We build robot and indexing axes, and we need a brushless servo motor with built-in feedback that also holds its load when power is off.
The machines, drives and cables exist already, so the motor must suit them.

1. Volume and cost: 3,000 a year for at least three years. Factory cost at most €380 each, bought parts and tooling included.
2. Torque, both ways: 3.8 Nm continuous at stall, 2.8 Nm at 3,900 rpm (1,140 W) and 11.2 Nm peak.
3. Drive: 240 V, 320 V DC bus, sine currents. It reads a single-speed resolver (7 V, 5 kHz) and trips on 155 °C PTC thermistors.
4. Holding: at least 5 Nm with the power off. The drive offers 24 V DC, 1 A at most, to release it.
5. Smoothness: cogging below 2% of stall torque, peak to peak.
6. Mounting: 86 mm square pad; pilot 80 j6 in a recess 3 mm deep; four M6 screws on a 100 mm circle, put in from the motor's side. Shaft end 14 k6 × 30 with a 5 mm keyway and an M5 end thread.
7. Shaft load: a pulley of 2 kg, 450 N radial at mid-length, the pulley's own inertia included, and 150 N axial. Bearing life 15,000 h at a mean 2,000 rpm.
8. Space, with the machine's guards closed: 245 mm behind the mounting face, 80 mm above the shaft axis without our plugs, 50 mm to the sides and below.
9. Mass: at most 6.5 kg. The motor rides on moving axes at up to 5 g.
10. Cables: our plugs come from above and fit MIL-DTL-5015 receptacles 20-4 (power), 20-7 (feedback) and 14S-9 (holding).
11. Environment: 40 °C air, body to IP65. The shaft end normally faces a dry enclosure; on oily axes we must be able to add a shaft seal without altering the motor.
12. Service: feedback timing must be adjustable without taking the motor off its machine or opening its main joints.

# The design

**What the numbers ask for**

The 86 mm pad sets the diameter. A body 85.5 mm across its flats, bored to 80 mm, keeps about 1.7 mm of wall at its thinnest, beside the bolt holes, so the laminations are 80 mm. With a 51.5 mm stator bore and a 70 mm stack, stall torque asks for 3.8 / (2π × 0.0255² × 0.07) = 13 kPa of shear in the gap, and the peak for 39 kPa. That is reasonable for neodymium magnets without a fan.

The 450 N load acts 29 mm ahead of the front bearing's middle, and the bearings are 157.5 mm apart. The front one carries 450 × 186.5 / 157.5 = 533 N and the rear one 83 N. At 5 g the motor weighs 5.65 × 49 = 277 N. With its centre of mass taken 100 mm behind the front joint, that makes 28 Nm there, and the rear bearing's load adds 83 × 0.1515 = 13 Nm.

**Choices that fix the layout**

| Question | Chosen | Alternative, and why it loses |
|---|---|---|
| Body | Extruded stator housing between castings | A full-length cast barrel needs draft in an 80 mm bore that must be parallel, so more stock and machining |
| Holding brake | Between stator and rear bearing | Behind the rear bearing, about 70 mm of shaft would overhang instead of 41.5, and lining dust would be shed beside the resolver |
| Winding | 18 slots, nine full-pitch coils | Nine slots with a coil on each tooth have a winding factor of 0.866, so 33% more loss for the same copper. Shorter end turns win part of that back, but length is not scarce |
| Cogging | Two magnet rows, staggered | Skewed slots twist every liner and the stack's keyway |
| Bearing seats | Steel inserts | A bare 40 mm aluminium seat opens by 40 × 11×10⁻⁶ × 90 = 0.04 mm when 90 K warmer |

**Making torque without cogging**

Each coil has 37 turns of 0.85 mm wire. The estimate is 0.69 Nm per ampere hot, so stall takes 3.8 / 0.69 = 5.5 A and the peak, where the iron begins to saturate, about 17 A. Back voltage at 3,900 rpm is 0.43 × 408 = 175 V rms between lines. The bus can give 320 / √2 = 226 V.

Six poles in 18 slots cog once per 20° slot pitch. The magnets lie 5° off the keyway. Two like cores, back to back on one key, therefore stagger the rows by 10°, half a pitch, and the main cogging cancels. It costs 3% of the torque (cos 15° electrical). One pressing tool makes both cores, which serves the cost aim.

Each 16 g magnet pulls outward with about 0.016 × 0.023 × 408² = 61 N at full speed. Glue and a glass band hold it, and ribs keep it from sliding round the core. The running gap is 0.5 mm outside the band.

**Holding the stack in hot aluminium**

The stack is shrunk into the housing against a collar. The tightest housing and largest stack give 0.136 mm of interference, the loosest pair only 0.014 mm. Warming by 90 K opens the fit by 80 × 11×10⁻⁶ × 90 = 0.08 mm, so the loosest pair would lose its grip. Two 4 mm pins in a keyway behind one tooth take the torque then. They don't hold the stack lengthways: at 5 g it could slide 0.5 mm, to the brake housing's spigot. A tighter fit or a stop is needed before release.

**Shaft, bearings and the seal that may come later**

Under the output's loads the shaft is weakest at the output keyway's inner end, where an 11 mm round remains. Peak torque gives 43 MPa in shear there, and 450 N at a 9 mm lever gives 31 MPa in bending. Together that is 80 MPa, against a yield of about 305 MPa. Fatigue, with the notches here and at the circlip groove, must still be worked out.

The front 6203 is fixed both ways. The rear 6202 floats, pushed forward with 90 N by a wave spring, so the shaft can grow. Ahead of the front bearing a 35 mm bore and a ground 17 mm land stand ready for a 17 × 35 × 5 seal.

**Brake and resolver**

The brake is bought as a set. Six springs press with 400 N on a disc with two lined faces at a mean radius of 21 mm: 400 × 2 × 0.35 × 0.021 = 5.9 Nm, sold as 6 Nm. Release takes 18 W, or 0.75 A.

The frameless size 21 resolver sits behind the rear bearing. Three clamps let its stator be turned once the cover is off, and its wires hang in a loop for that.

**Four bolts through everything**

Four M4 × 175 bolts run from notches in the flange to threads in the rear end bell. Separate screws at each joint would need three sets of tapped holes. At 1.5 Nm each bolt pulls 1.5 / (0.2 × 0.004) = 1.9 kN. Four resist tilting with about 7,500 N × 0.043 m = 320 Nm, against 41. Warming by 90 K adds up to 2.0 kN to each; 3.9 kN on 8.78 mm² is 444 MPa, under the 640 MPa yield of class 8.8. Spigots centre the joints, 5 mm pins clock them, and O-rings squeezed by 23% seal them.

**Materials and processes at 3,000 a year**

A casting die at an assumed €35,000 adds about €4 to each of 9,000 motors. Milling a bell from solid costs more than that in machine time, so the cost aim decides for die casting.

| Piece | Material | Process | What it asks of the shape |
|---|---|---|---|
| End bells, brake housing | A380 | Die cast, turned, drilled, painted | Draft, cored lobes, 0.5 mm stock on turned faces |
| Rear cover | A380 | Die cast to size | Groove and holes from the die |
| Stator housing | 6063-T6 | Extruded, sawn, bored | One section, bolt holes included |
| Bearing inserts | C45 | Turned, cast in, finish bored | Keying groove, 0.4 mm stock |
| Laminations | M400-50A | Stamped, 140 of 0.5 mm | Weld grooves, keyway |
| Liners, end turn sleeves | PET film | Die cut, formed hot | Constant 0.25 mm |
| Wedges, phase barriers | PET film | Formed hot, trimmed | 0.3 mm inside folds |
| Shaft | C45 | Turned, milled, ground | Reliefs at ground shoulders |
| Rotor cores | Sintered steel, soft magnetic | Pressed, bored | Ribs and lip from the tool |
| Spacer, clamps | Stainless 303 | Turned | Round |
| Tie bolts | 23MnB4 | Cold headed, rolled | Shank at pitch diameter |

The insulating film is faced with aramid paper for class F. Bearings, brake, resolver, magnets, receptacles, seals and standard fasteners are bought.

**Getting the wires past the brake**

Four glass-epoxy tubes stand in the brake housing's web and carry the three phase leads and the thermistor pair into a wiring room at the rear. The large receptacles are soldered on the bench, and their keyed plugs drop through the ports and latch into sockets on the walls. The phase plug carries 20 A and the receptacle 23 A, against 17 A at the peak. The brake's leads have a loop, so its receptacle lifts for soldering.

**Order of assembly and service**

1. Wind and varnish the stator; shrink the housing over it.
2. Lock the front bearing in its bell, press in the finished rotor, and guide both into the stator on a fixture.
3. Feed the leads through the tubes and seat the brake housing. Release the brake, then fit hub and rear bearing.
4. Seat the rear end bell and tighten the tie bolts.
5. Fit resolver, sockets and receptacles; set the timing; close the cover.

Timing and plugs are reached through four cover screws. A new brake means parting the body.

**Check against the brief**

| Need | Verdict |
|---|---|
| 1 Cost | Not costed; the sum against €380 is due before release. Die castings, one core tool and one bolt set serve it |
| 2 Torque and speed | To be tested. The winding is estimated at 148 °C at stall, close to the 155 °C trip. If it trips, the stack must grow |
| 3 Drive | Met: single-speed resolver for 7 V, 5 kHz, and three 155 °C PTC beads |
| 4 Holding | Met by the brake set's rating: 6 Nm for 5, 0.75 A of 1 |
| 5 Cogging | Estimated under 1%; to be tested |
| 6 Mounting | Met: 7 mm holes on the 100 mm circle, shaft end +12/+1 µm (k6), pilot 2 mm high for the 3 mm recess. The pilot is turned to +12/−7 µm, the whole of j6. Limits of +12/−9 µm, easier to turn, would miss it by 2 µm |
| 7 Shaft load | The shaft's fatigue is still to be worked out. Bearing life is met for fatigue: front load 0.56 × 533 + 1.7 × 240 = 706 N; (9,560 / 706)³ = 2,480 million turns, or 20,700 h for 15,000. With the 1.5 kg rotor at ±5 g along the axis it is 18,900 h. Grease life to be tested |
| 8 Space | Met: 220 of 245 mm behind, 70.4 of 80 above, 44 of 50 sideways and below |
| 9 Mass, 5 g | 5.65 of 6.5 kg, met. Joints hold by calculation, but a loosely fitted stack can slide when hot, and needs a tighter fit or a stop; vibration to be tested |
| 10 Cables | Met: receptacles 20-4, 20-7 and 14S-9 face up |
| 11 Environment | IP65 to be tested. The seal's seat is there |
| 12 Timing | Met: through the rear cover, by three clamps |

Two more weak spots remain. The case is estimated at 91 to 110 °C at stall, depending on what it is bolted to, which is the top of nitrile's range: the O-rings and gaskets must change to fluorocarbon rubber. Without the optional seal, only the bearing's own seal guards the shaft opening. The brief allows that where the shaft end faces a dry enclosure.

The hot case can also burn whoever opens the guards to set the timing. The rear cover, which comes off for that, therefore carries a hot-surface sign, and the service instructions must begin with a cooling time. Its length must still be measured before release.

design.py (build123d, millimetres) builds the pieces and their assembly, and ends with product, the parts list, where each made piece names the folder of its shop programs. Its other words: bodies: what moves as one, the first standing still; joins: how the copies of a body hold; joints: a tree, each at 0 in the pose drawn; flexible: thin and springy; cables: drawn only; order: each copy with the way it comes from, and how far; show: about six seconds of the product at work; stands: false if it is held, hung or bolted down; mounted: what a wall, door or bench holds; part_of: the larger machine; in_place: wound, tied or threaded where it sits; yearly: how many are made in a year; spec: the ratings, loads, sizes and flows of such a product; drives: what moves each axis; tools: tool points with their payload; tolerances: datums, sizes and fits that matter, by piece. Part 1 of 3:

FILE: design.py
"""Brushless servo motor, 86 mm frame: six poles, resolver, 24 V holding brake, three MIL-DTL-5015 receptacles.

A piece on the motor's axis has z toward the output, y up and x toward the far side.
A station (a name that ends in _AT) is a distance along the axis from the mounting face.
"""

from math import copysign, cos, radians, sin, tan

from build123d import *


# Mounting face: IEC 60072 flange FF100 with an 80 j6 pilot; shaft end 14 k6 x 30 with a DIN 6885 keyway
FRAME, FLANGE_T, FLANGE_CLIP, FLANGE_CORNER_R = 86, 8.5, 3.5, 2
PILOT_D, PILOT_H, PILOT_ROOT_R = 80, 2, 0.2
MOUNT_PCD, MOUNT_HOLE = 100, 7
OUTPUT_D, OUTPUT_L = 14, 30
OUTPUT_SEAT_D = OUTPUT_D + 0.01  # ground within k6
KEYWAY_W, KEYWAY_DEPTH, KEYWAY_L = 5, 3, 24
KEYWAY_ANGLE = 25
CENTRE_D = 5
END_SCREW_D, END_THREAD_L, END_CONE_D = 5, 15, 6.2  # the output's centre takes an M5 screw 12.5 deep, as DIN 332-D

# Body: four flats, with a recess between two lobes along each corner
BODY, BRAKE_BODY, REAR_BODY = 85.5, 88, 85  # across the flats: the extrusion, and the rear faces of the two rear castings
LOBE_OFFSET, LOBE_R, RECESS_R = 23.5, 5, 8
LOBE_HEIGHT = BODY / 2 - LOBE_R
FRONT_L, HOUSING_L, BRAKE_HOUSING_L, REAR_L = 20, 85, 67, 43.5
HOUSING_AT = -FRONT_L
BRAKE_HOUSING_AT = HOUSING_AT - HOUSING_L
REAR_AT = BRAKE_HOUSING_AT - BRAKE_HOUSING_L
COVER_AT = REAR_AT - REAR_L
AXIS_HEIGHT = BRAKE_BODY / 2
FLUTE_HEIGHTS, FLUTE_R, FLUTE_DEPTH = (-20, -17, 17, 20), 0.9, 0.6
TOP_LINE_R, TOP_LINE_DEPTH = 2, 0.2  # along the middle of the extrusion's top
PAD_W, PAD_HEIGHT, PAD_DRAFT = 40, 48, 10
BOX_SETBACK, BOX_HEIGHT, BLEND_R, COVE = 5, 49, 2, 1.2
DRAFT, CORE_DRAFT, STOCK = 1, 1.5, 0.5
EDGE, ROOT_R = 0.5, 0.5  # lead-in chamfers, and the radius at turned shoulders

# A blind hole's THREAD_L is the depth of the tap's tip, more than its lead of three pitches past the screw's end.
# Tie bolts, class 8.8 at 1.5 Nm, in one lobe of each corner; a pin clocks each joint
TIE_D, TIE_L, TIE_HOLE, NOTCH_W, NOTCH_DEPTH = 4, 175, 4.6, 8, 4.5
TIES = [(-LOBE_OFFSET, LOBE_HEIGHT), (LOBE_HEIGHT, LOBE_OFFSET), (LOBE_OFFSET, -LOBE_HEIGHT), (-LOBE_HEIGHT, -LOBE_OFFSET)]
TIE_SHANK_D, TIE_ROLLED_L, TIE_SOCKET_DEPTH, TIE_POINT = 3.55, 16, 2.2, 0.3
TIE_THREAD_L, TIE_BOSS_R, TIE_BOSS_TOP = 11, 3.8, 15.5
PIN = (LOBE_HEIGHT, -LOBE_OFFSET)
PIN_D, PIN_L, PIN_DEPTH, PIN_DRILL, PIN_TIGHT, PIN_FREE = 5, 10, 6, 4.8, 4.98, 5.2
SPARE_LOBES = [(y, x) for x, y in TIES if (y, x) != PIN]
LOBE_CORE_D, LONG_CORE_D, PIN_CORE_D, TIE_CORE_D, MOUNT_CORE_D = 5.6, 6.8, 4.5, 3, 6  # at their mouths

# Spigots, each with an O-ring squeezed by 23%
BORE, SPIGOT_D, SPIGOT_BORE, SPIGOT_L = 80, 79.95, 75, 4.5
CORD, GLAND_W, GLAND_DEPTH, GLAND_SETBACK = 1.5, 2, 1.15, 0.9
SPIGOT_RING = BORE - 2 * CORD

# Front bearing 6203, fixed both ways in a cast-in steel insert. The bore before it takes the optional shaft seal, 17 x 35 x 5:
# pressed down to the insert's lip, it lies wholly on the ground 17 land, either way round, and 1.5 clear of the circlip.
SEAL_BORE, SEAL_FLOOR_AT, INSERT_FACE_D = 35, -5.5, 44
FRONT_BEARING = (17, 24.4, 40, 12)  # bore, inner ring, outside, width
FRONT_LIP_BORE, FRONT_LIP_L = 33, 2.5
FRONT_BEARING_AT = SEAL_FLOOR_AT - FRONT_LIP_L
FRONT_SHOULDER_AT = FRONT_BEARING_AT - FRONT_BEARING[3]
FRONT_INSERT_D, FRONT_INSERT_L, FRONT_INSERT_NECK = 48, 26, 3.5
INSERT_STOCK = 0.4  # in the seats of both inserts while they are cast in; a groove and a knurl key each to its bell
FRONT_KEYING = (-7, 3, 1.2)  # keying groove: front edge, width, depth
FRONT_FLOOR, FRONT_BOSS_R, FRONT_BOSS_END = -2.5, 27.5, -13
RIBS, RIB_T, RIB_H = 8, 3, 7
BORE_CLIP = (42.5, 1.85, 1.75, 3.9)  # DIN 472 40: groove diameter, groove width, thickness, ring width
FRONT_CLIP = (16.2, 1.1, 1, 2.3)  # DIN 471 17
SEAT_TIGHT, SEAT_FREE, BEARING_EDGE = 0.01, 0.01, 0.6  # m5 on the shaft, H7 in the inserts

# Rear bearing 6202, floating against a wave spring
REAR_BEARING = (15, 21.4, 35, 11)
REAR_BEARING_AT = -166
WAVE_GAP, WAVE_T, WAVE_D, WAVE_W, WAVES = 2, 0.45, 34, 3, 3
REAR_INSERT_D, REAR_INSERT_L, REAR_INSERT_LEAD, REAR_LIP_BORE = 42, 16, 1, 27
REAR_KEYING = (-9.5, 3, 1)
REAR_INSERT_AT = REAR_BEARING_AT + REAR_INSERT_LEAD
REAR_WALL, REAR_FLOOR, REAR_BOSS_R, REAR_BOSS_TOP = -5, -9, 24.5, 3

# Stator: 18 slots, nine coils of 37 turns of 0.85 wire, three in series to a phase, in star: 1.7 ohm and 0.43 V rms per rad/s between lines
SHEETS, SHEET_T, STATOR_D, STATOR_BORE = 140, 0.5, 80.09, 51.5
STACK_L, STACK_AT = SHEETS * SHEET_T, -30  # stacked to length within half a sheet
STACK_MID_AT, STACK_END_AT = STACK_AT - STACK_L / 2, STACK_AT - STACK_L
EXTRUDED_BORE, STOP_BORE, STOP_L, STOP_RAMP = 78, 78.8, 2, 15  # the stack is shrunk in against this collar
SLOTS, TOOTH_W, YOKE, SLOT_MOUTH, SLOT_TOP = 18, 4.2, 5, 2.2, 26.8
SLOT_PITCH = 360 / SLOTS
SLOT_CENTRE = (BORE / 2 - YOKE + TOOTH_W / 2) / (1 + sin(radians(SLOT_PITCH / 2)))
SLOT_R = BORE / 2 - YOKE - SLOT_CENTRE
# Two pins through a lower lobe stand in a keyway behind one tooth: they clock the stack as it goes in, and hold its torque when the housing is hot.
STACK_KEY_ANGLE, STACK_KEYWAY_W, STACK_KEYWAY_FLOOR = 238, 4.1, 38.5
STACK_PIN_D, STACK_PIN_TIGHT, STACK_PIN_TIP, STACK_PIN_MOUTH, STACK_PINS_AT = 4, 3.98, 38.6, 5.2, (-42, -94)
SLOT_ANGLES = [STACK_KEY_ANGLE + (k + 0.5) * SLOT_PITCH for k in range(SLOTS)]
WELDS, WELD_ANGLE, WELD_GROOVE_D = 3, STACK_KEY_ANGLE + 3 * SLOT_PITCH, 2.4
FILM_T, FOLD_R, CUFF = 0.25, 0.3, 2.5
LINER_TOP, WEDGE_LAP = 27.3, 2.5  # the wedge is a channel whose legs lie inside the liner's
COILS, COIL_SPAN, FIRST_COIL = 9, 3 * SLOT_PITCH, STACK_KEY_ANGLE
COIL_ANGLES = [FIRST_COIL + k * 360 / COILS for k in range(COILS)]
TURN_START, TURN_END, TURN_IN, TURN_MID, TURN_OUT = 4.5, 14.5, 26.6, 30.7, 35.2  # end turns, in two layers
TURN_REACH, TURN_CROSS = 35, 3.5
BARRIER_ARC, BARRIER_IN, BARRIER_OUT, BARRIER_PROUD = 28.8, 26, 36.5, 2  # a sleeve of the same film and height lies round them
TURNS_AT = STACK_END_AT - TURN_END
SPLICE_ANGLE, SPLICE = FIRST_COIL + 8, (4, 6, 4)
THERMISTOR, THERMISTOR_R, THERMISTOR_COILS = (3, 6, 2), 33, (4, 5, 6)  # a bead on one coil of each phase
THERMISTOR_ANGLES = [(COIL_ANGLES[k] - TURN_REACH / 2) % 360 for k in THERMISTOR_COILS]

# Rotor: two like cores, back to back on one key, each with six magnets, north and south in turn, between ribs and against a lip.
# The magnets are crowned and lie a quarter of a slot off the key, so the rows are staggered by half a slot: cogging is under 1% of the stall torque.
# The rotor is balanced to G2.5 by drilling the cores' outer faces, and magnetised last.
POLES, MAGNET_T, MAGNET_W, MAGNET_CROWN, MAGNET_L = 6, 3.5, 20, 15, STACK_L / 2
STAGGER, GLUE_LINE, POCKET_PLAY, BAND_T = SLOT_PITCH / 4, 0.03, 0.1, 0.25
CORE_D, CORE_RIB_D, CORE_L, CORE_LIP, CORE_BORE, CORE_TIGHT, CORE_STOCK = 43, 45, 37, 1.8, 24, 0.03, 0.2
CORE_KEY, CORE_KEY_L, CORE_KEY_DEPTH, CORE_KEYWAY_TOP = 6, 63, 3.5, 14.8  # DIN 6885
SHOULDER_D, COLLAR_D, COLLAR_L = 22, 27, 4
TAIL_D, TAIL_END_AT, THREAD_D, THREAD_PITCH, THREAD_RELIEF, SHAFT_END_AT = 11.98, -202.5, 10, 1, 2, -213
RELIEF_DEPTH, RELIEF_L = 0.2, 2.5  # DIN 509 E, at the ground shoulders

# Holding brake, bought as a set: 6 Nm, 24 V, 18 W. Six springs of 19.4 free length press with 400 N in all;
# the armature covers both poles, and is pulled with over 600 N even when the coil is hot and its supply 10% low.
WEB_FRONT, WEB_REAR, BRAKE_ROOM_D, BRAKE_SEAT_D = -18, -22, 79.2, 66
BRAKE_BOSS_R, BRAKE_BOSS_TOP = 4, -16
BRAKE_AT = BRAKE_HOUSING_AT + WEB_REAR
BRAKE_D, BRAKE_BORE, BRAKE_PILOT_D, BRAKE_PILOT_L = 64, 27, 32, 2
POT_L, BRAKE_GAP, ARMATURE_T, DISC_T, PLATE_T = 17, 0.15, 5, 4, 3
BRAKE_L = POT_L + BRAKE_GAP + ARMATURE_T + DISC_T + PLATE_T
BRAKE_COIL = (19, 24.5, 12)  # inner radius, outer radius, depth
BRAKE_PCD, BRAKE_SCREW_D, BRAKE_SCREW_L, BRAKE_SCREW_HOLE, SLEEVE_D = 56, 4, 35, 4.3, 6
CLAMP_ANGLES = (90, 210, 330)  # of the brake's screws and the resolver's clamps
BRAKE_SPRINGS, BRAKE_SPRING_D, BRAKE_SPRING_WIRE, BRAKE_SPRING_DEPTH = 6, 5, 0.9, 13
DISC_D, PLATE_BORE, ARMATURE_RECESS, BRAKE_OUTLET = 49, 36, 1.5, (7, 3.4, 5)
HUB_AT, HUB_L, HUB_BORE, HUB_ROOT_D, HUB_TIP_D, HUB_TEETH = -148.5, 14, 20, 31, 34, 20
HUB_KEY, HUB_KEY_L, HUB_KEY_DEPTH, HUB_KEYWAY_TOP = 6, 12, 3.5, 12.8  # DIN 6885
HUB_CLIP = (19, 1.3, 1.2, 2.6)  # DIN 471 20
HUB_SEAT_D = HUB_BORE + 0.03  # p6, tight in any H7 bore, so that reversals don't knock the key

# Frameless resolver, size 21
RESOLVER_AT, RESOLVER_L = -183, 22
RESOLVER_KEY, RESOLVER_KEY_L, RESOLVER_KEY_DEPTH, RESOLVER_KEYWAY_TOP = 3, 10, 1.8, 7.4  # DIN 6885
NUT_FLATS, NUT_H = 16, 5  # ISO 4035
RESOLVER_D, RESOLVER_RIM_L, RESOLVER_BODY_D, RESOLVER_BORE = 52.4, 5, 49, 30.6
RESOLVER_ROTOR_D, RESOLVER_ROTOR_BORE, SPACER_BORE, SPACER_D = 30, 12, 12.1, 19
RESOLVER_SEAT_D, RESOLVER_RING_D, RESOLVER_LEDGE_D = 52.45, 60, 48
RESOLVER_OUTLET, RESOLVER_OUTLET_X = (7, 8, 8), 15
CLAMP_R, CLAMP_D, CLAMP_T, CLAMP_HEEL_D, CLAMP_HEEL, CLAMP_HOLE, CLAMP_BOSS_R = 29.7, 10, 2, 6, 0.8, 3.2, 3.5
CLAMP_BITE = 0.2  # left under the heel when the clamp meets the resolver's rim
CLAMP_SCREW_D, CLAMP_SCREW_L, CLAMP_THREAD_L = 3, 8, 7
CLAMP_FACE = RESOLVER_AT - REAR_AT - RESOLVER_RIM_L + CLAMP_HEEL + CLAMP_BITE
SPACER_AT = REAR_BEARING_AT - REAR_BEARING[3]

# Wiring room and its cover
ROOM_HALF, ROOM_TOP, ROOM_SLANT, ROOM_CORNER_R = 38, 44.5, 39, 10
ROOF_RIB_W, ROOF_RIB_H = 16, 3  # it keeps the inner receptacle screws' holes blind
COVER_T, COVER_LIP_H, COVER_LIP_T, COVER_PLAY, COVER_GLAND = 3, 1.2, 2, 0.25, 2
COVER_SCREW_D, COVER_SCREW_L, COVER_SCREW_HOLE, COVER_THREAD_L, COVER_SCREW_INSET = 3, 8, 3.4, 7, 3.6
COVER_SCREWS = [(s * x, y) for s in (-1, 1) for x, y in ((REAR_BODY / 2 - COVER_SCREW_INSET, BOX_HEIGHT - COVER_SCREW_INSET), (LOBE_OFFSET + 1, -LOBE_HEIGHT - 1))]
EARTH, EARTH_BOSS_R, EARTH_SCREW_D, EARTH_SCREW_L, EARTH_THREAD_L = (-30, 29), 4.2, 4, 6, 7.2
EARTH_WASHER = (4.3, 9, 0.5)  # DIN 137, pressed flat
LUG_T, LUG_REACH, LUG_BARREL_D, LUG_BARREL_L = 0.8, 6.5, 3.4, 4.5
# Four straight tubes in the brake housing's web carry the stator's leads past the brake and through the rear end bell.
LEAD_R, PHASE_ANGLES, SIGNAL_ANGLE = 34.6, (232, 250, 290), 54
TUBE_D, TUBE_BORE, TUBE_L, TUBE_HOLE, TUBE_AT = 4, 3, 62, 4.1, -121
TUBE_PORT_D, TUBE_PORT_R = 5.8, 34.1  # in the rear end bell
# The large receptacles are wired on the bench; their keyed plugs latch into sockets on the side walls, just inside the cover.
POWER_WAYS, SIGNAL_WAYS = (6, 1, 3, 4.2), (8, 2, 4, 3)  # thickness, rows, ways in a row, pitch
PLUG_W, SOCKET_L, PLUG_L, PLUG_NOSE, PLUG_WALL, PLUG_PLAY = 14, 15, 9, 7, 0.8, 0.1
LATCH_W, LATCH_T, LATCH_BARB, LATCH_REACH = 4, 0.8, 0.6, 4
SOCKET_AT, SOCKET_FOOT = -206.5, -6
LABEL = (0.2, 28, 60)
HOT_SIGN_SIDE, HOT_SIGN_CORNER_R = 50, 3  # on the rear cover, as thick as the label

# MIL-DTL-5015 box receptacles (MS3102): flange, hole pitch, thread, its pitch, height, rear barrel
SHELL_20 = (38.1, 29.4, 31.75, 1.41, 20.7, 28.6)  # 1 1/4-18 UNEF
SHELL_14S = (30.2, 23, 22.2, 1.27, 16.7, 19)  # 7/8-20 UNEF
SHELL_FLANGE_T, SHELL_TAIL, SHELL_HOLE, SHELL_CORNER_R, SHELL_WALL = 2.4, 5.5, 3.05, 3.5, 1.4
GASKET_T, GASKET_FITTED = 0.8, 0.65  # squeezed by 19%
SHELL_SCREW_D, SHELL_SCREW_L, SHELL_THREAD_L, PORT_PLAY = 2.5, 6, 4.4, 1
SHELL_INSERT_TOP, CONTACT_TIP, CONTACT_CUP = 5.5, 15, -10
CONTACT_12, CONTACT_16 = (2.4, 3.4), (1.6, 2.4)  # pin and solder cup
PORT_X, PORT_AT, BRAKE_PORT_AT = 20, -196.5, -153
PORT_FLOOR, BRAKE_PORT_FLOOR, BRAKE_PORT_STRETCH, SHELL_CORE_D, SHELL_CORE_L = 40.7, 35, 4.5, 2, 6
POWER_PINS = [(-4.5, -4.5), (-4.5, 4.5), (4.5, 4.5), (4.5, -4.5)]  # insert 20-4: U, V, W, earth
FEEDBACK_PINS = [(x, y) for y, xs in ((-6.5, (-3, 3)), (0, (-6.5, 0, 6.5)), (6.5, (-6, 0, 6))) for x in xs]  # thermistor, then resolver
BRAKE_PINS = [(-2.5, 0), (2.5, 0)]  # insert 14S-9

# Limits in microns, to ISO 286: shaft end, rotor cores' seat and spigots; the bores of the last two are H7
OUTPUT_K6, CORE_R6, SPIGOT_F7 = (1, 12), (28, 41), (-60, -30)
PILOT_LIMITS = (-7, 12)  # j6
STATOR_LIMITS = (-46, 46)  # the stack is tight in any H7 bore

CAP_HEADS = {2.5: (4.5, 2), 3: (5.5, 2.5), 4: (7, 3)}  # ISO 4762: head and key
PITCHES = {2.5: 0.45, 3: 0.5, 4: 0.7, 5: 0.8}
UP = (Align.CENTER, Align.CENTER, Align.MIN)
DOWN = (Align.CENTER, Align.CENTER, Align.MAX)


def polar(r, angle):
    return r * cos(radians(angle)), r * sin(radians(angle))


def lean(length, angle=DRAFT):
    return length * tan(radians(angle))


def top_plane(height):
    """A plane that looks up, with x as the piece's and y toward the rear."""
    return Plane((0, height, 0), x_dir=(1, 0, 0), z_dir=(0, 1, 0))


def outline(points, plane=Plane.XY):
    """A polygon; a third number rounds that corner."""
    with BuildSketch(plane) as sketch:
        Polygon(*[p[:2] for p in points], align=None)
        for p in points:
            if len(p) == 3:
                fillet(sketch.vertices().sort_by_distance((*p[:2], 0))[0], p[2])
    return sketch.sketch


def section(points):
    """Half of a round piece, from (radius, z) corners."""
    return outline(points, Plane.XZ)


def ring(inner, outer, z0, z1):
    return section([(inner, z0), (outer, z0), (outer, z1), (inner, z1)])


def fourfold(quarter):
    points = []
    for _ in range(4):
        points += quarter
        quarter = [(-y, x, r) for x, y, r in quarter]
    return points


def lobed(across):
    """The body's corners at that width across the flats."""
    half, grow = across / 2, (across - BODY) / 2
    lobe, root = LOBE_R + grow, RECESS_R - grow
    inner = LOBE_OFFSET + lobe
    return fourfold([(half, inner, lobe), (inner, inner, root), (inner, half, lobe)])


def drafted(points, wide, narrow, angle=DRAFT):
    """A prism along the axis that has that outline at z = wide, and leans in toward z = narrow."""
    with BuildPart() as part:
        extrude(outline(points, Plane.XY.offset(wide)), amount=narrow - wide, dir=(0, 0, 1))
        draft(part.faces().sort_by(Axis.Z)[1:-1], Plane((0, 0, wide), z_dir=(0, 0, narrow - wide)), angle)
    return part.part


def room(grow, z):
    """The wiring room's outline: square above, and with its lower corners cut off inside the lobes."""
    half, top, corner = ROOM_HALF + grow, ROOM_TOP + grow, ROOM_CORNER_R + grow
    knee = (ROOM_SLANT + grow) / sin(radians(45)) - half
    side = [(knee, -half, corner), (half, -knee, corner), (half, top, corner)]
    return outline(side + [(-x, y, r) for x, y, r in side[::-1]], Plane.XY.offset(z))


def shell_screws(shell, x, y):
    return [(x + i * shell[1] / 2, y + j * shell[1] / 2) for i in (-1, 1) for j in (-1, 1)]


def spigot_edge(face, way):
    """The turned outline of a spigot that stands on that face and points that way, from its tip outward."""
    r, tip = SPIGOT_D / 2, face + way * SPIGOT_L
    return [(SPIGOT_BORE / 2 - 1, tip), (r - EDGE, tip), (r, tip - way * EDGE), (r, face, ROOT_R), (FRAME * 0.62, face)]


def spigot_stock(face, way, d=BORE, length=SPIGOT_L):
    """A spigot or pilot as it is cast."""
    r, root, tip = d / 2 + STOCK, face + way * STOCK, face + way * (length + STOCK)
    return section([(0, face), (r + 1.1, face), (r + 1.1, root), (r + 0.2, root, 0.7), (r, tip), (0, tip)])


def spigot_waste(face, way):
    edge = spigot_edge(face, way)
    beyond = face + way * (SPIGOT_L + 2)
    return section([*edge, (edge[-1][0], beyond), (edge[0][0], beyond)])


def spigot_gland(face, way):
    return ring(BORE / 2 - GLAND_DEPTH, BORE / 2 + 1, face + way * GLAND_SETBACK, face + way * (GLAND_SETBACK + GLAND_W))


def tapped(plane, spots, d, length):
    """Blind tapped holes, drilled two pitches past the thread."""
    core = d - PITCHES[d]
    depth = length + 2 * PITCHES[d]
    with BuildPart() as holes:
        with Locations(plane), Locations(*spots):
            Cylinder(d / 2, length, align=DOWN)
            Cylinder(core / 2, depth, align=DOWN)
            with Locations((0, 0, -depth)):
                Cone(0, core / 2, 0.3 * core, align=DOWN)
    return holes.part


def pin_hole(plane, d):
    """Reamed where the pin is tight, and only drilled where it is free."""
    r, depth = (PIN_DRILL if d == PIN_TIGHT else d) / 2, PIN_DEPTH + 0.6
    reamed = [(d / 2, -PIN_DEPTH), (r, -PIN_DEPTH)] if d == PIN_TIGHT else []
    with BuildPart() as hole:
        revolve(section([(0, 0), (d / 2 + 0.3, 0), (d / 2, -0.3), *reamed, (r, -depth), (0, -depth - 0.6 * r)]))
    return plane.location * hole.part


def cored(spots, d, mouth, end):
    """Tapered holes along the axis, d across at their mouths."""
    with BuildPart() as holes:
        with Locations(*[facing(spot, mouth, mouth - end) for spot in spots]):
            Cone(d / 2 - lean(abs(mouth - end)), d / 2, abs(mouth - end), align=DOWN)
    return holes.part


def facing(spot, z, way):
    """The plane at a spot on an end face that looks that way along the axis."""
    return Plane((*spot, z), z_dir=(0, 0, way))


# ---------------------------------------------------------------- housings

MOUNTS = [polar(MOUNT_PCD / 2, 45 + 90 * k) for k in range(4)]
TUBES, TUBE_PORTS = ([polar(r, a) for a in (*PHASE_ANGLES, SIGNAL_ANGLE)] for r in (LEAD_R, TUBE_PORT_R))
FRONT_INSERT_END = PILOT_H - FRONT_INSERT_L
FRONT_INSERT_SKIN = [(INSERT_FACE_D / 2, PILOT_H), (INSERT_FACE_D / 2, PILOT_H - FRONT_INSERT_NECK), (FRONT_INSERT_D / 2, PILOT_H - FRONT_INSERT_NECK - 2),
                     (FRONT_INSERT_D / 2, FRONT_INSERT_END + EDGE), (FRONT_INSERT_D / 2 - EDGE, FRONT_INSERT_END)]
FRONT_SEAT_R = (FRONT_BEARING[2] + SEAT_FREE) / 2
FRONT_SEAT = [(FRONT_SEAT_R + EDGE, FRONT_INSERT_END), (FRONT_SEAT_R, FRONT_INSERT_END + EDGE), (FRONT_SEAT_R, FRONT_BEARING_AT, ROOT_R), (FRONT_LIP_BORE / 2, FRONT_BEARING_AT)]
SEAL_SEAT = [(SEAL_BORE / 2 + EDGE, PILOT_H), (SEAL_BORE / 2, PILOT_H - EDGE), (SEAL_BORE / 2, SEAL_FLOOR_AT, ROOT_R), (FRONT_LIP_BORE / 2, SEAL_FLOOR_AT)]
PILOT_EDGE = [(INSERT_FACE_D / 2 - 1, PILOT_H), (PILOT_D / 2 - EDGE, PILOT_H), (PILOT_D / 2, PILOT_H - EDGE), (PILOT_D / 2, 0, PILOT_ROOT_R), (FRAME * 0.7, 0)]


def rough_seat(seat):
    """An insert's seat as it goes into the die, with stock on its bore and its shoulder."""
    (_, mouth), _, (r, shoulder, corner), (lip, _) = seat
    r, shoulder = r - INSERT_STOCK, shoulder + copysign(INSERT_STOCK, mouth - shoulder)
    return [(r + EDGE, mouth), (r, mouth + copysign(EDGE, shoulder - mouth)), (r, shoulder, corner), (lip, shoulder)]


def keying(d, front, width, depth):
    return ring(d / 2 - depth, d / 2 + 1, front, front - width)


def front_insert_body():
    """The insert without its bore: the room that it takes in the die."""
    with BuildPart() as part:
        revolve(section([(0, PILOT_H), *FRONT_INSERT_SKIN, (0, FRONT_INSERT_END)]))
        revolve(keying(FRONT_INSERT_D, *FRONT_KEYING), mode=Mode.SUBTRACT)
    return part.part


def front_insert_blank():
    """As it is cast in: the seal's bore is left at the lip's size."""
    with BuildPart() as part:
        add(front_insert_body())
        revolve(section([(0, FRONT_INSERT_END), *rough_seat(FRONT_SEAT), (FRONT_LIP_BORE / 2, PILOT_H), (0, PILOT_H)]), mode=Mode.SUBTRACT)
    return part.part


def make_front_insert():
    with BuildPart() as part:
        add(front_insert_blank())
        for seat in (FRONT_SEAT, SEAL_SEAT):
            revolve(section([(0, seat[0][1]), *seat, (0, seat[-1][1])]), mode=Mode.SUBTRACT)
        revolve(ring(0, BORE_CLIP[0] / 2, FRONT_SHOULDER_AT, FRONT_SHOULDER_AT - BORE_CLIP[1]), mode=Mode.SUBTRACT)
    return part.part


def notches():
    """Open seats for the tie bolts' heads."""
    with BuildPart() as part:
        for z in (-NOTCH_DEPTH, PILOT_H + STOCK):
            with BuildSketch(Plane.XY.offset(z)):
                with Locations((-LOBE_OFFSET, LOBE_HEIGHT + NOTCH_W / 2)):
                    SlotCenterToCenter(NOTCH_W, NOTCH_W + 2 * lean(z, 2), rotation=90)
        one = loft(mode=Mode.PRIVATE)
        with PolarLocations(0, 4):
            add(one)
    return part.part


def front_bell_casting():
    tip = -FRONT_L - SPIGOT_L - STOCK
    half, inner = FRAME / 2 + lean(STOCK), SPIGOT_BORE / 2
    with BuildPart() as part:
        add(drafted(fourfold([(half, half - FLANGE_CLIP, FLANGE_CORNER_R), (half - FLANGE_CLIP, half, FLANGE_CORNER_R)]), STOCK, -FLANGE_T))
        add(drafted(lobed(FRAME - 2 * lean(FLANGE_T)), -FLANGE_T, -FRONT_L - STOCK))
        revolve(spigot_stock(0, 1, PILOT_D, PILOT_H))
        revolve(spigot_stock(-FRONT_L, -1))
        # room for the end turns, round the bearing boss
        revolve(section([(0, tip), (inner, tip), (inner - lean(FRONT_FLOOR - tip, CORE_DRAFT), FRONT_FLOOR, 1.5),
                         (FRONT_BOSS_R + 0.5, FRONT_FLOOR, 1.5), (FRONT_BOSS_R, FRONT_BOSS_END), (0, FRONT_BOSS_END)]), mode=Mode.SUBTRACT)
        with BuildSketch(Plane.XY.offset(FRONT_FLOOR + 0.5)):
            with PolarLocations((FRONT_BOSS_R + inner) / 2, RIBS):
                Rectangle(inner - FRONT_BOSS_R + 3, RIB_T)
        extrude(amount=-RIB_H, taper=2 * CORE_DRAFT)
        add(notches(), mode=Mode.SUBTRACT)
        add(cored(MOUNTS, MOUNT_CORE_D, -FLANGE_T, STOCK), mode=Mode.SUBTRACT)
        add(cored(TIES, TIE_HOLE + 2 * lean(FRONT_L + STOCK - NOTCH_DEPTH), -FRONT_L - STOCK, -NOTCH_DEPTH), mode=Mode.SUBTRACT)
        for spots, d in ((SPARE_LOBES, LOBE_CORE_D), ([PIN], PIN_CORE_D)):
            add(cored(spots, d, -FRONT_L - STOCK, FRONT_FLOOR), mode=Mode.SUBTRACT)
        add(front_insert_body(), mode=Mode.SUBTRACT)
        revolve(ring(0, INSERT_FACE_D / 2, PILOT_H, PILOT_H + STOCK), mode=Mode.SUBTRACT)
    return part.part


def make_front_bell():
    with BuildPart() as part:
        add(front_bell_casting())
        revolve(section([*PILOT_EDGE, (PILOT_EDGE[-1][0], PILOT_H + 1), (PILOT_EDGE[0][0], PILOT_H + 1)]), mode=Mode.SUBTRACT)
        revolve(spigot_waste(-FRONT_L, -1), mode=Mode.SUBTRACT)
        revolve(spigot_gland(-FRONT_L, -1), mode=Mode.SUBTRACT)
        with Locations(*MOUNTS):
            CounterSinkHole(MOUNT_HOLE / 2, MOUNT_HOLE / 2 + 0.3, FLANGE_T + 1, 90)
        add(pin_hole(facing(PIN, -FRONT_L, -1), PIN_FREE), mode=Mode.SUBTRACT)
    return part.part


FLUTE_X = BODY / 2 + FLUTE_R - FLUTE_DEPTH
STOP = STACK_AT - HOUSING_AT
LOBE_CREST = Vector(*PIN).length + LOBE_R
STACK_PIN_MOUTHS = [Plane((*polar(LOBE_CREST, STACK_KEY_ANGLE), z - HOUSING_AT), z_dir=(*polar(1, STACK_KEY_ANGLE), 0)) for z in STACK_PINS_AT]
HOUSING_BORE = [(BORE / 2 + EDGE, -HOUSING_L), (BORE / 2, EDGE - HOUSING_L), (BORE / 2, STOP - RELIEF_L), (BORE / 2 + ROOT_R, STOP - RELIEF_L / 2), (BORE / 2 + ROOT_R, STOP, ROOT_R),
                (STOP_BORE / 2, STOP), (STOP_BORE / 2, STOP + STOP_L), (BORE / 2, STOP + STOP_L + lean((BORE - STOP_BORE) / 2, 90 - STOP_RAMP)), (BORE / 2, -EDGE), (BORE / 2 + EDGE, 0)]


def housing_section():
    """The extrusion, with stock in its bore."""
    with BuildSketch() as sketch:
        add(outline(lobed(BODY)))
        Circle(EXTRUDED_BORE / 2, mode=Mode.SUBTRACT)
        with Locations(*TIES):
            Circle(TIE_HOLE / 2, mode=Mode.SUBTRACT)
        with Locations(*[(s * FLUTE_X, y) for s in (-1, 1) for y in FLUTE_HEIGHTS]):
            Circle(FLUTE_R, mode=Mode.SUBTRACT)
        with Locations((0, BODY / 2 + TOP_LINE_R - TOP_LINE_DEPTH)):
            Circle(TOP_LINE_R, mode=Mode.SUBTRACT)
    return sketch.sketch


def make_stator_housing():
    with BuildPart() as part:
        extrude(housing_section(), amount=HOUSING_L, dir=(0, 0, -1))
        revolve(section([(0, -HOUSING_L), *HOUSING_BORE, (0, 0)]), mode=Mode.SUBTRACT)
        for z, way in ((0, 1), (-HOUSING_L, -1)):
            add(pin_hole(facing(PIN, z, way), PIN_TIGHT), mode=Mode.SUBTRACT)
        with Locations(*STACK_PIN_MOUTHS):
            CounterSinkHole(STACK_PIN_TIGHT / 2, STACK_PIN_MOUTH / 2, LOBE_CREST - STACK_PIN_TIP, 90)
    return part.part


BRAKE_PORT = (0, BRAKE_HOUSING_AT - BRAKE_PORT_AT)  # on top_plane
BRAKE_MIDDLE, REGISTER_END = -BRAKE_HOUSING_L / 2, SPIGOT_L + 1 - BRAKE_HOUSING_L
REGISTER = [(BORE / 2 + EDGE, -BRAKE_HOUSING_L), (BORE / 2, EDGE - BRAKE_HOUSING_L), (BORE / 2, REGISTER_END, ROOT_R), (BRAKE_ROOM_D / 2 - 1, REGISTER_END)]
BRAKE_SEAT = [(BRAKE_SEAT_D / 2, WEB_REAR - 1), (BRAKE_SEAT_D / 2, WEB_REAR, ROOT_R), (BRAKE_PILOT_D / 2 + EDGE, WEB_REAR), (BRAKE_PILOT_D / 2, WEB_REAR + EDGE), (BRAKE_PILOT_D / 2, WEB_FRONT + 1)]
BRAKE_SCREWS = [polar(BRAKE_PCD / 2, a) for a in CLAMP_ANGLES]


def port(shell, spot, top, floor, stretch=0):
    """The cored opening under a receptacle."""
    d = shell[5] + PORT_PLAY
    with BuildPart() as hole:
        with BuildSketch(top_plane(floor)):
            with Locations(spot):
                SlotCenterToCenter(stretch, d) if stretch else Circle(d / 2)
        extrude(amount=top + STOCK - floor, taper=-2 * CORE_DRAFT)
    return hole.part


def brake_port():
    """With short leads for the screws, it takes the bulk out of the pad."""
    with BuildPart() as hole:
        add(port(SHELL_14S, BRAKE_PORT, PAD_HEIGHT, BRAKE_PORT_FLOOR, BRAKE_PORT_STRETCH))
        with Locations(top_plane(PAD_HEIGHT + STOCK)), Locations(*shell_screws(SHELL_14S, *BRAKE_PORT)):
            Cone(SHELL_CORE_D / 2 - lean(SHELL_CORE_L, 2), SHELL_CORE_D / 2, SHELL_CORE_L, align=DOWN)
    return hole.part


def brake_housing_casting():
    rear, tip, floor = -BRAKE_HOUSING_L - STOCK, SPIGOT_L + STOCK, WEB_REAR - STOCK
    inner, wide, bore = SPIGOT_BORE / 2, BRAKE_ROOM_D / 2, BRAKE_PILOT_D / 2 - STOCK
    with BuildPart() as pad:
        foot = BODY / 2 - 1
        with BuildSketch(top_plane(foot)):
            with Locations((0, BRAKE_PORT[1] + 2 * BLEND_R)):
                RectangleRounded(PAD_W, PAD_W + 4 * BLEND_R, 2 * BLEND_R)
        extrude(amount=PAD_HEIGHT + STOCK - foot, taper=PAD_DRAFT)
        fillet(pad.faces().sort_by(Axis.Y)[-1].edges(), BLEND_R)
        split(bisect_by=Plane.XY.offset(rear))
    with BuildPart() as part:
        add(drafted(lobed(BRAKE_BODY + 2 * lean(STOCK)), rear, STOCK))
        add(pad.part)
        fillet([e for e in part.edges(Select.NEW) if e.center().Z > rear + 1], BLEND_R)
        revolve(spigot_stock(0, 1))
        # the room for the end turns, the web's bore and the room for the brake
        revolve(section([(0, tip), (inner, tip), (inner - lean(tip - WEB_FRONT), WEB_FRONT, 0.8), (bore - 0.3, WEB_FRONT), (bore, floor),
                         (wide - lean(floor - rear), floor, 0.8), (wide, rear), (0, rear)]), mode=Mode.SUBTRACT)
        with Locations(*[(x, y, WEB_FRONT) for x, y in BRAKE_SCREWS]):
            Cone(BRAKE_BOSS_R + 0.3, BRAKE_BOSS_R, BRAKE_BOSS_TOP - WEB_FRONT, align=UP)
        add(brake_port(), mode=Mode.SUBTRACT)
        # the lobes are cored from both ends
        for mouth in (STOCK, rear):
            for spots, d in ((TIES + SPARE_LOBES, LONG_CORE_D), ([PIN], PIN_CORE_D)):
                add(cored(spots, d, mouth, BRAKE_MIDDLE), mode=Mode.SUBTRACT)
    return part.part


def make_brake_housing():
    with BuildPart() as part:
        add(brake_housing_casting())
        revolve(spigot_waste(0, 1), mode=Mode.SUBTRACT)
        revolve(spigot_gland(0, 1), mode=Mode.SUBTRACT)
        split(bisect_by=Plane.XY.offset(-BRAKE_HOUSING_L))
        split(bisect_by=top_plane(PAD_HEIGHT), keep=Keep.BOTTOM)
        for edge in (REGISTER, BRAKE_SEAT):
            revolve(section([(0, edge[0][1]), *edge, (0, edge[-1][1])]), mode=Mode.SUBTRACT)
        with Locations(*[(x, y, BRAKE_BOSS_TOP) for x, y in BRAKE_SCREWS]):
            Cylinder(BRAKE_SCREW_D / 2, BRAKE_BOSS_TOP - WEB_REAR, align=DOWN, mode=Mode.SUBTRACT)
        with Locations(*[(x, y, (WEB_FRONT + WEB_REAR) / 2) for x, y in TUBES]):
            Cylinder(TUBE_HOLE / 2, 2 * (WEB_FRONT - WEB_REAR), mode=Mode.SUBTRACT)
        add(tapped(top_plane(PAD_HEIGHT), shell_screws(SHELL_14S, *BRAKE_PORT), SHELL_SCREW_D, SHELL_THREAD_L), mode=Mode.SUBTRACT)
        add(pin_hole(facing(PIN, 0, 1), PIN_FREE), mode=Mode.SUBTRACT)
        add(pin_hole(facing(PIN, -BRAKE_HOUSING_L, -1), PIN_TIGHT), mode=Mode.SUBTRACT)
    return part.part


REAR_SEAT_R = (REAR_BEARING[2] + SEAT_FREE) / 2
REAR_LIP = -REAR_INSERT_LEAD - REAR_BEARING[3] - WAVE_GAP
REAR_GLAND = -REAR_INSERT_LEAD - REAR_BEARING[3] / 2
REAR_INSERT_SKIN = [(REAR_INSERT_D / 2 - EDGE, 0), (REAR_INSERT_D / 2, -EDGE), (REAR_INSERT_D / 2, -REAR_INSERT_L)]
REAR_SEAT = [(REAR_SEAT_R + EDGE, 0), (REAR_SEAT_R, -EDGE), (REAR_SEAT_R, REAR_LIP, ROOT_R), (REAR_LIP_BORE / 2, REAR_LIP)]
PORTS = [(s * PORT_X, REAR_AT - PORT_AT) for s in (-1, 1)]  # on top_plane: power, feedback
RESOLVER_SEAT = [(RESOLVER_SEAT_D / 2 + EDGE, CLAMP_FACE), (RESOLVER_SEAT_D / 2, CLAMP_FACE + EDGE), (RESOLVER_SEAT_D / 2, RESOLVER_AT - REAR_AT, ROOT_R), (RESOLVER_LEDGE_D / 2 - 1, RESOLVER_AT - REAR_AT)]
CLAMPS = [polar(CLAMP_R, a) for a in CLAMP_ANGLES]
CLAMP_FACE_R = CLAMP_R + CLAMP_BOSS_R + 1


def rear_insert_body():
    with BuildPart() as part:
        revolve(section([(0, 0), *REAR_INSERT_SKIN, (0, -REAR_INSERT_L)]))
        revolve(keying(REAR_INSERT_D, *REAR_KEYING), mode=Mode.SUBTRACT)
    return part.part


def rear_insert_blank():
    """As it is cast in."""
    with BuildPart() as part:
        add(rear_insert_body())
        revolve(section([(0, 0), *rough_seat(REAR_SEAT), (REAR_LIP_BORE / 2, -REAR_INSERT_L), (0, -REAR_INSERT_L)]), mode=Mode.SUBTRACT)
    return part.part


def make_rear_insert():
    with BuildPart() as part:
        add(rear_insert_blank())
        revolve(section([(0, 0), *REAR_SEAT, (0, REAR_LIP)]), mode=Mode.SUBTRACT)
        revolve(ring(0, REAR_BEARING[2] / 2 + GLAND_DEPTH, REAR_GLAND - GLAND_W / 2, REAR_GLAND + GLAND_W / 2), mode=Mode.SUBTRACT)
    return part.part


def rear_bell_casting():
    rear, tip, rim = -REAR_L - STOCK, SPIGOT_L + STOCK, CLAMP_FACE - STOCK
    half, inner = REAR_BODY / 2 + lean(STOCK), SPIGOT_BORE / 2
    ledge = RESOLVER_AT - REAR_AT - STOCK
    with BuildPart() as box:
        narrow = half - lean(-rear - BOX_SETBACK)
        extrude(outline([(-half, -rear), (-narrow, BOX_SETBACK), (narrow, BOX_SETBACK), (half, -rear)], top_plane(0)), amount=BOX_HEIGHT + STOCK, dir=(0, 1, 0))
        fillet([e for e in box.edges() if e.center().Z > rear + 1 and e.center().Y > 1], BLEND_R)
    with BuildPart() as cove:  # blends the neck into the box's front
        add(drafted(lobed(2 * (narrow + COVE)), -BOX_SETBACK, 2 * COVE - BOX_SETBACK, 40))
        Box(2 * (narrow - BLEND_R), BOX_HEIGHT, REAR_L, align=(Align.CENTER, Align.MIN, Align.CENTER), mode=Mode.INTERSECT)
    with BuildPart() as hollow:
        extrude(room(0, rear), amount=REAR_FLOOR - rear, taper=CORE_DRAFT)
        fillet(hollow.faces().sort_by(Axis.Z)[-1].edges(), 1)
        rib_end = COVER_LIP_H + 0.6 - REAR_L
        with BuildSketch(Plane.XY.offset(rib_end)):
            with Locations((0, ROOM_TOP + ROOF_RIB_H / 2)):
                RectangleRounded(ROOF_RIB_W, 3 * ROOF_RIB_H, 2)
        extrude(amount=REAR_FLOOR - rib_end, taper=-CORE_DRAFT, mode=Mode.SUBTRACT)
    with BuildPart() as part:
        add(drafted(lobed(2 * half), rear, STOCK))
        add(box.part)
        add(cove.part)
        revolve(spigot_stock(0, 1))
        revolve(section([(0, tip), (inner, tip), (inner - lean(tip - REAR_WALL, 2 * CORE_DRAFT), REAR_WALL, 1), (REAR_BOSS_R + 0.4, REAR_WALL, 1.5),
                         (REAR_BOSS_R, REAR_BOSS_TOP), (0, REAR_BOSS_TOP)]), mode=Mode.SUBTRACT)
        add(hollow.part, mode=Mode.SUBTRACT)
        # bosses for the resolver's clamps, the earth lug and the two upper tie bolts
        for spots, r, top in ((CLAMPS, CLAMP_BOSS_R, rim), ([EARTH], EARTH_BOSS_R, CLAMP_FACE), (TIES[:2], TIE_BOSS_R, -TIE_BOSS_TOP)):
            with Locations(*[(x, y, top) for x, y in spots]):
                Cone(r, r + lean(REAR_FLOOR + 1 - top, 2), REAR_FLOOR + 1 - top, align=UP)
        # the resolver's seat
        seat, ring_r = RESOLVER_SEAT_D / 2 - STOCK, RESOLVER_RING_D / 2
        revolve(section([(0, REAR_FLOOR + 1), (ring_r + 1.1, REAR_FLOOR + 1), (ring_r + 1.1, REAR_FLOOR), (ring_r + 0.4, REAR_FLOOR, 0.7), (ring_r, rim), (0, rim)]))
        revolve(section([(0, REAR_FLOOR), (RESOLVER_LEDGE_D / 2 - 0.2, REAR_FLOOR, 0.7), (RESOLVER_LEDGE_D / 2, ledge), (seat - 0.2, ledge), (seat, rim), (0, rim)]), mode=Mode.SUBTRACT)
        with Locations((0, 0, REAR_INSERT_AT - REAR_AT)):
            add(rear_insert_body(), mode=Mode.SUBTRACT)
        add(cored(TUBE_PORTS, TUBE_PORT_D, REAR_WALL + 1.5, REAR_FLOOR), mode=Mode.SUBTRACT)
        for spot in PORTS:
            add(port(SHELL_20, spot, BOX_HEIGHT, PORT_FLOOR), mode=Mode.SUBTRACT)
        for spots, d in ((TIES, TIE_CORE_D), ([PIN], PIN_CORE_D), (SPARE_LOBES, LOBE_CORE_D)):
            add(cored(spots, d, STOCK, REAR_FLOOR + 2.5), mode=Mode.SUBTRACT)
    return part.part


def make_rear_bell():
    with BuildPart() as part:
        add(rear_bell_casting())
        revolve(spigot_waste(0, 1), mode=Mode.SUBTRACT)
        revolve(spigot_gland(0, 1), mode=Mode.SUBTRACT)
        split(bisect_by=Plane.XY.offset(-REAR_L))
        split(bisect_by=top_plane(BOX_HEIGHT), keep=Keep.BOTTOM)
        revolve(section([(0, CLAMP_FACE - 1), (CLAMP_FACE_R, CLAMP_FACE - 1), (CLAMP_FACE_R, CLAMP_FACE), *RESOLVER_SEAT, (0, RESOLVER_SEAT[-1][1])]), mode=Mode.SUBTRACT)
        add(tapped(Plane.XY, TIES, TIE_D, TIE_THREAD_L), mode=Mode.SUBTRACT)
        add(pin_hole(facing(PIN, 0, 1), PIN_FREE), mode=Mode.SUBTRACT)
        for spots, z, d, length in ((CLAMPS, CLAMP_FACE, CLAMP_SCREW_D, CLAMP_THREAD_L), ([EARTH], CLAMP_FACE, EARTH_SCREW_D, EARTH_THREAD_L),
                                    (COVER_SCREWS, -REAR_L, COVER_SCREW_D, COVER_THREAD_L)):
            for spot in spots:
                add(tapped(facing(spot, z, -1), [(0, 0)], d, length), mode=Mode.SUBTRACT)
        for spot in PORTS:
            add(tapped(top_plane(BOX_HEIGHT), shell_screws(SHELL_20, *spot), SHELL_SCREW_D, SHELL_THREAD_L), mode=Mode.SUBTRACT)
    return part.part


def make_rear_cover():
    """Its inner face is z = 0, with the lip in front of it."""
    half = REAR_BODY / 2
    with BuildPart() as part:
        add(drafted([(half, BOX_HEIGHT, BLEND_R), (-half, BOX_HEIGHT, BLEND_R), *lobed(REAR_BODY)[6:]], 0, -COVER_T, 3 * DRAFT))
        fillet(part.faces().sort_by(Axis.Z)[0].edges(), EDGE)
        extrude(room(-COVER_PLAY, 0), amount=COVER_LIP_H, taper=5)
        extrude(room(-COVER_PLAY - COVER_LIP_T, COVER_LIP_H), amount=-COVER_LIP_H, taper=10, mode=Mode.SUBTRACT)
        extrude(room(COVER_GLAND + GLAND_W / 2, 0) - room(COVER_GLAND - GLAND_W / 2, 0), amount=GLAND_DEPTH, dir=(0, 0, -1), mode=Mode.SUBTRACT)
        with Locations(*COVER_SCREWS):
            Hole(COVER_SCREW_HOLE / 2)
    return part.part


TIE_HEAD = [(TIE_SHANK_D / 2, -0.2), (TIE_SHANK_D / 2 + 0.2, 0), (CAP_HEADS[TIE_D][0] / 2, 0), (CAP_HEADS[TIE_D][0] / 2, TIE_D - 0.4), (CAP_HEADS[TIE_D][0] / 2 - 0.4, TIE_D), (0, TIE_D)]


def make_tie_bolt():
    """A socket head on a shank of the thread's pitch diameter; the thread is rolled up from it."""
    with BuildPart() as part:
        tip = TIE_SHANK_D / 2 - TIE_POINT
        revolve(section([(0, -TIE_L), (tip, -TIE_L), (TIE_D / 2, TIE_D / 2 - tip - TIE_L), (TIE_D / 2, TIE_ROLLED_L - TIE_L), (TIE_SHANK_D / 2, TIE_ROLLED_L - TIE_L), *TIE_HEAD]))
        with BuildSketch(Plane.XY.offset(TIE_D)):
            RegularPolygon(CAP_HEADS[TIE_D][1] / 2, 6, major_radius=False)
        extrude(amount=-TIE_SOCKET_DEPTH, mode=Mode.SUBTRACT)
    return part.part


# ---------------------------------------------------------------- stator

def slot_half_width(x, inset=0):
    """Of a slot that lies along +x, between teeth with parallel flanks."""
    a = radians(SLOT_PITCH / 2)
    return x * tan(a) - (TOOTH_W / 2 + inset) / cos(a)


def slot(top, inset=0):
    dx, dy = polar(SLOT_R - inset, 90 + SLOT_PITCH / 2)
    w = slot_half_width(top, inset)
    with BuildSketch() as sketch:
        with BuildLine():
            Polyline((SLOT_CENTRE + dx, dy), (top, w), (top, -w), (SLOT_CENTRE + dx, -dy))
            ThreePointArc((SLOT_CENTRE + dx, -dy), (SLOT_CENTRE + SLOT_R - inset, 0), (SLOT_CENTRE + dx, dy))
        make_face()
    return sketch.sketch


def sector(inner, outer, start, end):
    with BuildSketch() as sketch:
        with BuildLine():
            a = CenterArc((0, 0), outer, start, end - start)
            b = CenterArc((0, 0), inner, start, end - start)
            Line(a @ 0, b @ 0)
            Line(a @ 1, b @ 1)
        make_face()
    return sketch.sketch


SLOT_FLANK = [(STATOR_BORE / 2 - 1.5, SLOT_MOUTH / 2, 0.3), (SLOT_TOP, SLOT_MOUTH / 2, 0.3), (SLOT_TOP, slot_half_width(SLOT_TOP), 0.3),
              (SLOT_CENTRE + SLOT_R, slot_half_width(SLOT_CENTRE + SLOT_R), SLOT_R - 0.03)]
SLOT_PUNCH = [(x, -y, r) for x, y, r in SLOT_FLANK] + SLOT_FLANK[::-1]
KEYWAY_PUNCH = [(x, s * STACK_KEYWAY_W / 2, 0.25) for x, s in ((STACK_KEYWAY_FLOOR, -1), (BORE / 2 + 1, -1), (BORE / 2 + 1, 1), (STACK_KEYWAY_FLOOR, 1))]


def make_lamination():
    opening, keyway = outline(SLOT_PUNCH), outline(KEYWAY_PUNCH)
    with BuildPart() as part:
        with BuildSketch():
            Circle(STATOR_D / 2)
            Circle(STATOR_BORE / 2, mode=Mode.SUBTRACT)
            with PolarLocations(0, SLOTS, SLOT_ANGLES[0]):
                add(opening, mode=Mode.SUBTRACT)
            add(keyway, rotation=STACK_KEY_ANGLE, mode=Mode.SUBTRACT)
            with PolarLocations(STATOR_D / 2, WELDS, WELD_ANGLE):
                Circle(WELD_GROOVE_D / 2, mode=Mode.SUBTRACT)
        extrude(amount=SHEET_T)
    return part.part


def make_slot_liner():
    """Like the wedge and the coil, it is drawn about the middle of the stack."""
    with BuildPart() as part:
        extrude(slot(LINER_TOP) - slot(SLOT_TOP, FILM_T), amount=STACK_L / 2 + CUFF, both=True)
    return part.part

def fold_line(start, heading, flat, folds):
    """The middle of a folded film. It runs from start along the first flat; each fold is an angle to the left, an inside radius and the next flat."""
    with BuildLine() as line:
        edge = PolarLine(start, flat, heading)
        for angle, radius, flat in folds:
            edge = JernArc(edge @ 1, edge % 1, radius + FILM_T / 2, angle)
            edge = Line(edge @ 1, edge @ 1 + (edge % 1) * flat)
    return line.wire()


def folded(line):
    with BuildSketch() as sketch:
        trace(line.edges(), FILM_T)
    return sketch.sketch


def wedge_folds():
    back, tip, angle = SLOT_TOP + FILM_T / 2, LINER_TOP + WEDGE_LAP, 90 - SLOT_PITCH / 2
    corner = lean(FOLD_R + FILM_T / 2, angle / 2)
    leg, width = (tip - back) / sin(radians(angle)) - corner, 2 * (slot_half_width(back, 1.5 * FILM_T) - corner)
    return (tip, slot_half_width(tip, 1.5 * FILM_T)), 270 - angle, leg, [(angle, FOLD_R, width), (angle, FOLD_R, leg)]


def make_slot_wedge():
    with BuildPart() as part:
        extrude(folded(fold_line(*wedge_folds())), amount=STACK_L / 2 + CUFF, both=True)
    return part.part


def make_coil():
    """Two sides three slots apart. Each end turn runs half-way in the outer layer and half-way in the inner, so that all nine nest."""
    back = SLOT_TOP + FILM_T
    with BuildSketch() as under_wedge:
        add(slot(back, 2 * FILM_T))
        fillet(under_wedge.vertices().group_by(Axis.X)[0], FOLD_R)
    side = under_wedge.sketch + slot(LINER_TOP + WEDGE_LAP + FILM_T, FILM_T)
    layers = (sector(TURN_MID + FILM_T, TURN_OUT, -TURN_REACH, TURN_CROSS), sector(TURN_IN, TURN_MID, -TURN_CROSS, TURN_REACH), sector(TURN_IN, TURN_OUT, -TURN_CROSS, TURN_CROSS))
    with BuildSketch() as sides:
        with PolarLocations(0, 2, -COIL_SPAN / 2, 2 * COIL_SPAN):
            add(side)
    with BuildSketch() as turn:
        for layer in layers:
            add(layer)
        fillet([v for v in turn.vertices() if abs(Vector(v).length - TURN_MID) > 1 or abs(v.Y) > TURN_MID / 4], 1.2)
    with BuildPart() as part:
        with BuildSketch(Plane.XY.offset(STACK_L / 2 + TURN_START)):
            add(turn.sketch)
        extrude(amount=TURN_END - TURN_START)
        chamfer(part.faces().sort_by(Axis.Z)[-1].edges(), 0.6)
        extrude(sides.sketch, amount=STACK_L / 2 + CUFF)
        extrude(sides.sketch & turn.sketch, amount=STACK_L / 2 + TURN_START)  # the wires gather into their layer
        mirror(about=Plane.XY)
    return part.part


BARRIER_H = TURN_END - TURN_START + 2 * BARRIER_PROUD


def barrier_folds():
    middle, corner, half = TURN_MID + FILM_T / 2, FOLD_R + FILM_T / 2, BARRIER_ARC / 2
    tip = Vector(BARRIER_OUT, -FOLD_R - corner).rotate(Axis.Z, -half)
    return (tip.X, tip.Y), 180 - half, BARRIER_OUT - middle - corner, [(-90, FOLD_R, FOLD_R), (BARRIER_ARC, TURN_MID, FOLD_R), (90, FOLD_R, middle - corner - BARRIER_IN)]


def make_phase_barrier():
    """A Z that follows the whole border between two coils: past one's crossover, between their layers, and past the other's crossover."""
    with BuildPart() as part:
        extrude(folded(fold_line(*barrier_folds())), amount=BARRIER_H / 2, both=True)
    return part.part


def make_turn_sleeve():
    """It lies round the barriers' tips, and insulates the end turns from the housings."""
    with BuildPart() as part:
        revolve(ring(BARRIER_OUT, BARRIER_OUT + FILM_T, -BARRIER_H / 2, BARRIER_H / 2))  # its lapped seam is left out
    return part.part


def make_bead(size):
    """A sleeved part that lies on the end turns."""
    with BuildPart() as part:
        Box(*size, align=DOWN)
        fillet(part.edges().filter_by(Axis.Y), 0.5)
    return part.part


# ---------------------------------------------------------------- rotor

def relief(d, shoulder, way):
    """The undercut of a ground seat that lies on that side of its shoulder."""
    r = d / 2
    return [(r, shoulder + way * RELIEF_L), (r - RELIEF_DEPTH, shoulder + way * (RELIEF_L - 1)), (r - RELIEF_DEPTH, shoulder, ROOT_R)]


def step(d, z, way, edge=EDGE):
    """A chamfered rise to that diameter, on a face that looks that way."""
    return [(d / 2 - edge, z), (d / 2, z - way * edge)]


FRONT_SEAT_D, REAR_SEAT_D, CORE_SEAT_D = FRONT_BEARING[0] + SEAT_TIGHT, REAR_BEARING[0] + SEAT_TIGHT, CORE_BORE + CORE_TIGHT
CORE_AT, COLLAR_AT = STACK_MID_AT + CORE_L, STACK_MID_AT - CORE_L
SHAFT_FRONT = [*step(OUTPUT_SEAT_D, OUTPUT_L, 1, 1), *relief(OUTPUT_SEAT_D, 0, 1), *step(FRONT_SEAT_D, 0, 1), *relief(FRONT_SEAT_D, FRONT_SHOULDER_AT, 1),
               *step(SHOULDER_D, FRONT_SHOULDER_AT, 1, 0.3), (SHOULDER_D / 2, CORE_AT + 3), (CORE_SEAT_D / 2, CORE_AT), *relief(CORE_SEAT_D, COLLAR_AT, 1),
               *step(COLLAR_D, COLLAR_AT, 1, 0.3)]
SHAFT_REAR = [*step(THREAD_D, SHAFT_END_AT, -1, 0.8), (THREAD_D / 2, TAIL_END_AT), *step(TAIL_D, TAIL_END_AT, -1), (TAIL_D / 2, SPACER_AT + 1, ROOT_R),
              *step(REAR_SEAT_D, SPACER_AT + 1, -1), *relief(REAR_SEAT_D, REAR_BEARING_AT, -1), *step(HUB_SEAT_D, REAR_BEARING_AT, -1), *relief(HUB_SEAT_D, HUB_AT, -1),
              *step(CORE_BORE, HUB_AT, -1, 0.3), (CORE_BORE / 2, COLLAR_AT - COLLAR_L, ROOT_R), *step(COLLAR_D, COLLAR_AT - COLLAR_L, -1, 0.3)]
SHAFT_GROOVES = [(FRONT_CLIP[0], FRONT_BEARING_AT + FRONT_CLIP[1], FRONT_BEARING_AT), (HUB_CLIP[0], HUB_AT - HUB_L, HUB_AT - HUB_L - HUB_CLIP[1]),
                 (THREAD_D - 1.6 * THREAD_PITCH, TAIL_END_AT, TAIL_END_AT - THREAD_RELIEF)]  # diameter, front flank, rear flank
CENTRE_DEPTH, END_CONE_DEPTH = lean(CENTRE_D / 2, 60), lean(END_CONE_D / 2, 60)
HUB_KEY_AT, RESOLVER_KEY_AT = HUB_AT - HUB_L / 2, RESOLVER_AT - RESOLVER_L / 2
CORE_KEYWAY = (CORE_KEY, CORE_KEY_L, CORE_BORE / 2 - CORE_KEY_DEPTH, STACK_MID_AT)  # width, length, floor, middle
HUB_KEYWAY = (HUB_KEY, HUB_KEY_L, HUB_BORE / 2 - HUB_KEY_DEPTH, HUB_KEY_AT)
RESOLVER_KEYWAY = (RESOLVER_KEY, RESOLVER_KEY_L, RESOLVER_ROTOR_BORE / 2 - RESOLVER_KEY_DEPTH, RESOLVER_KEY_AT)
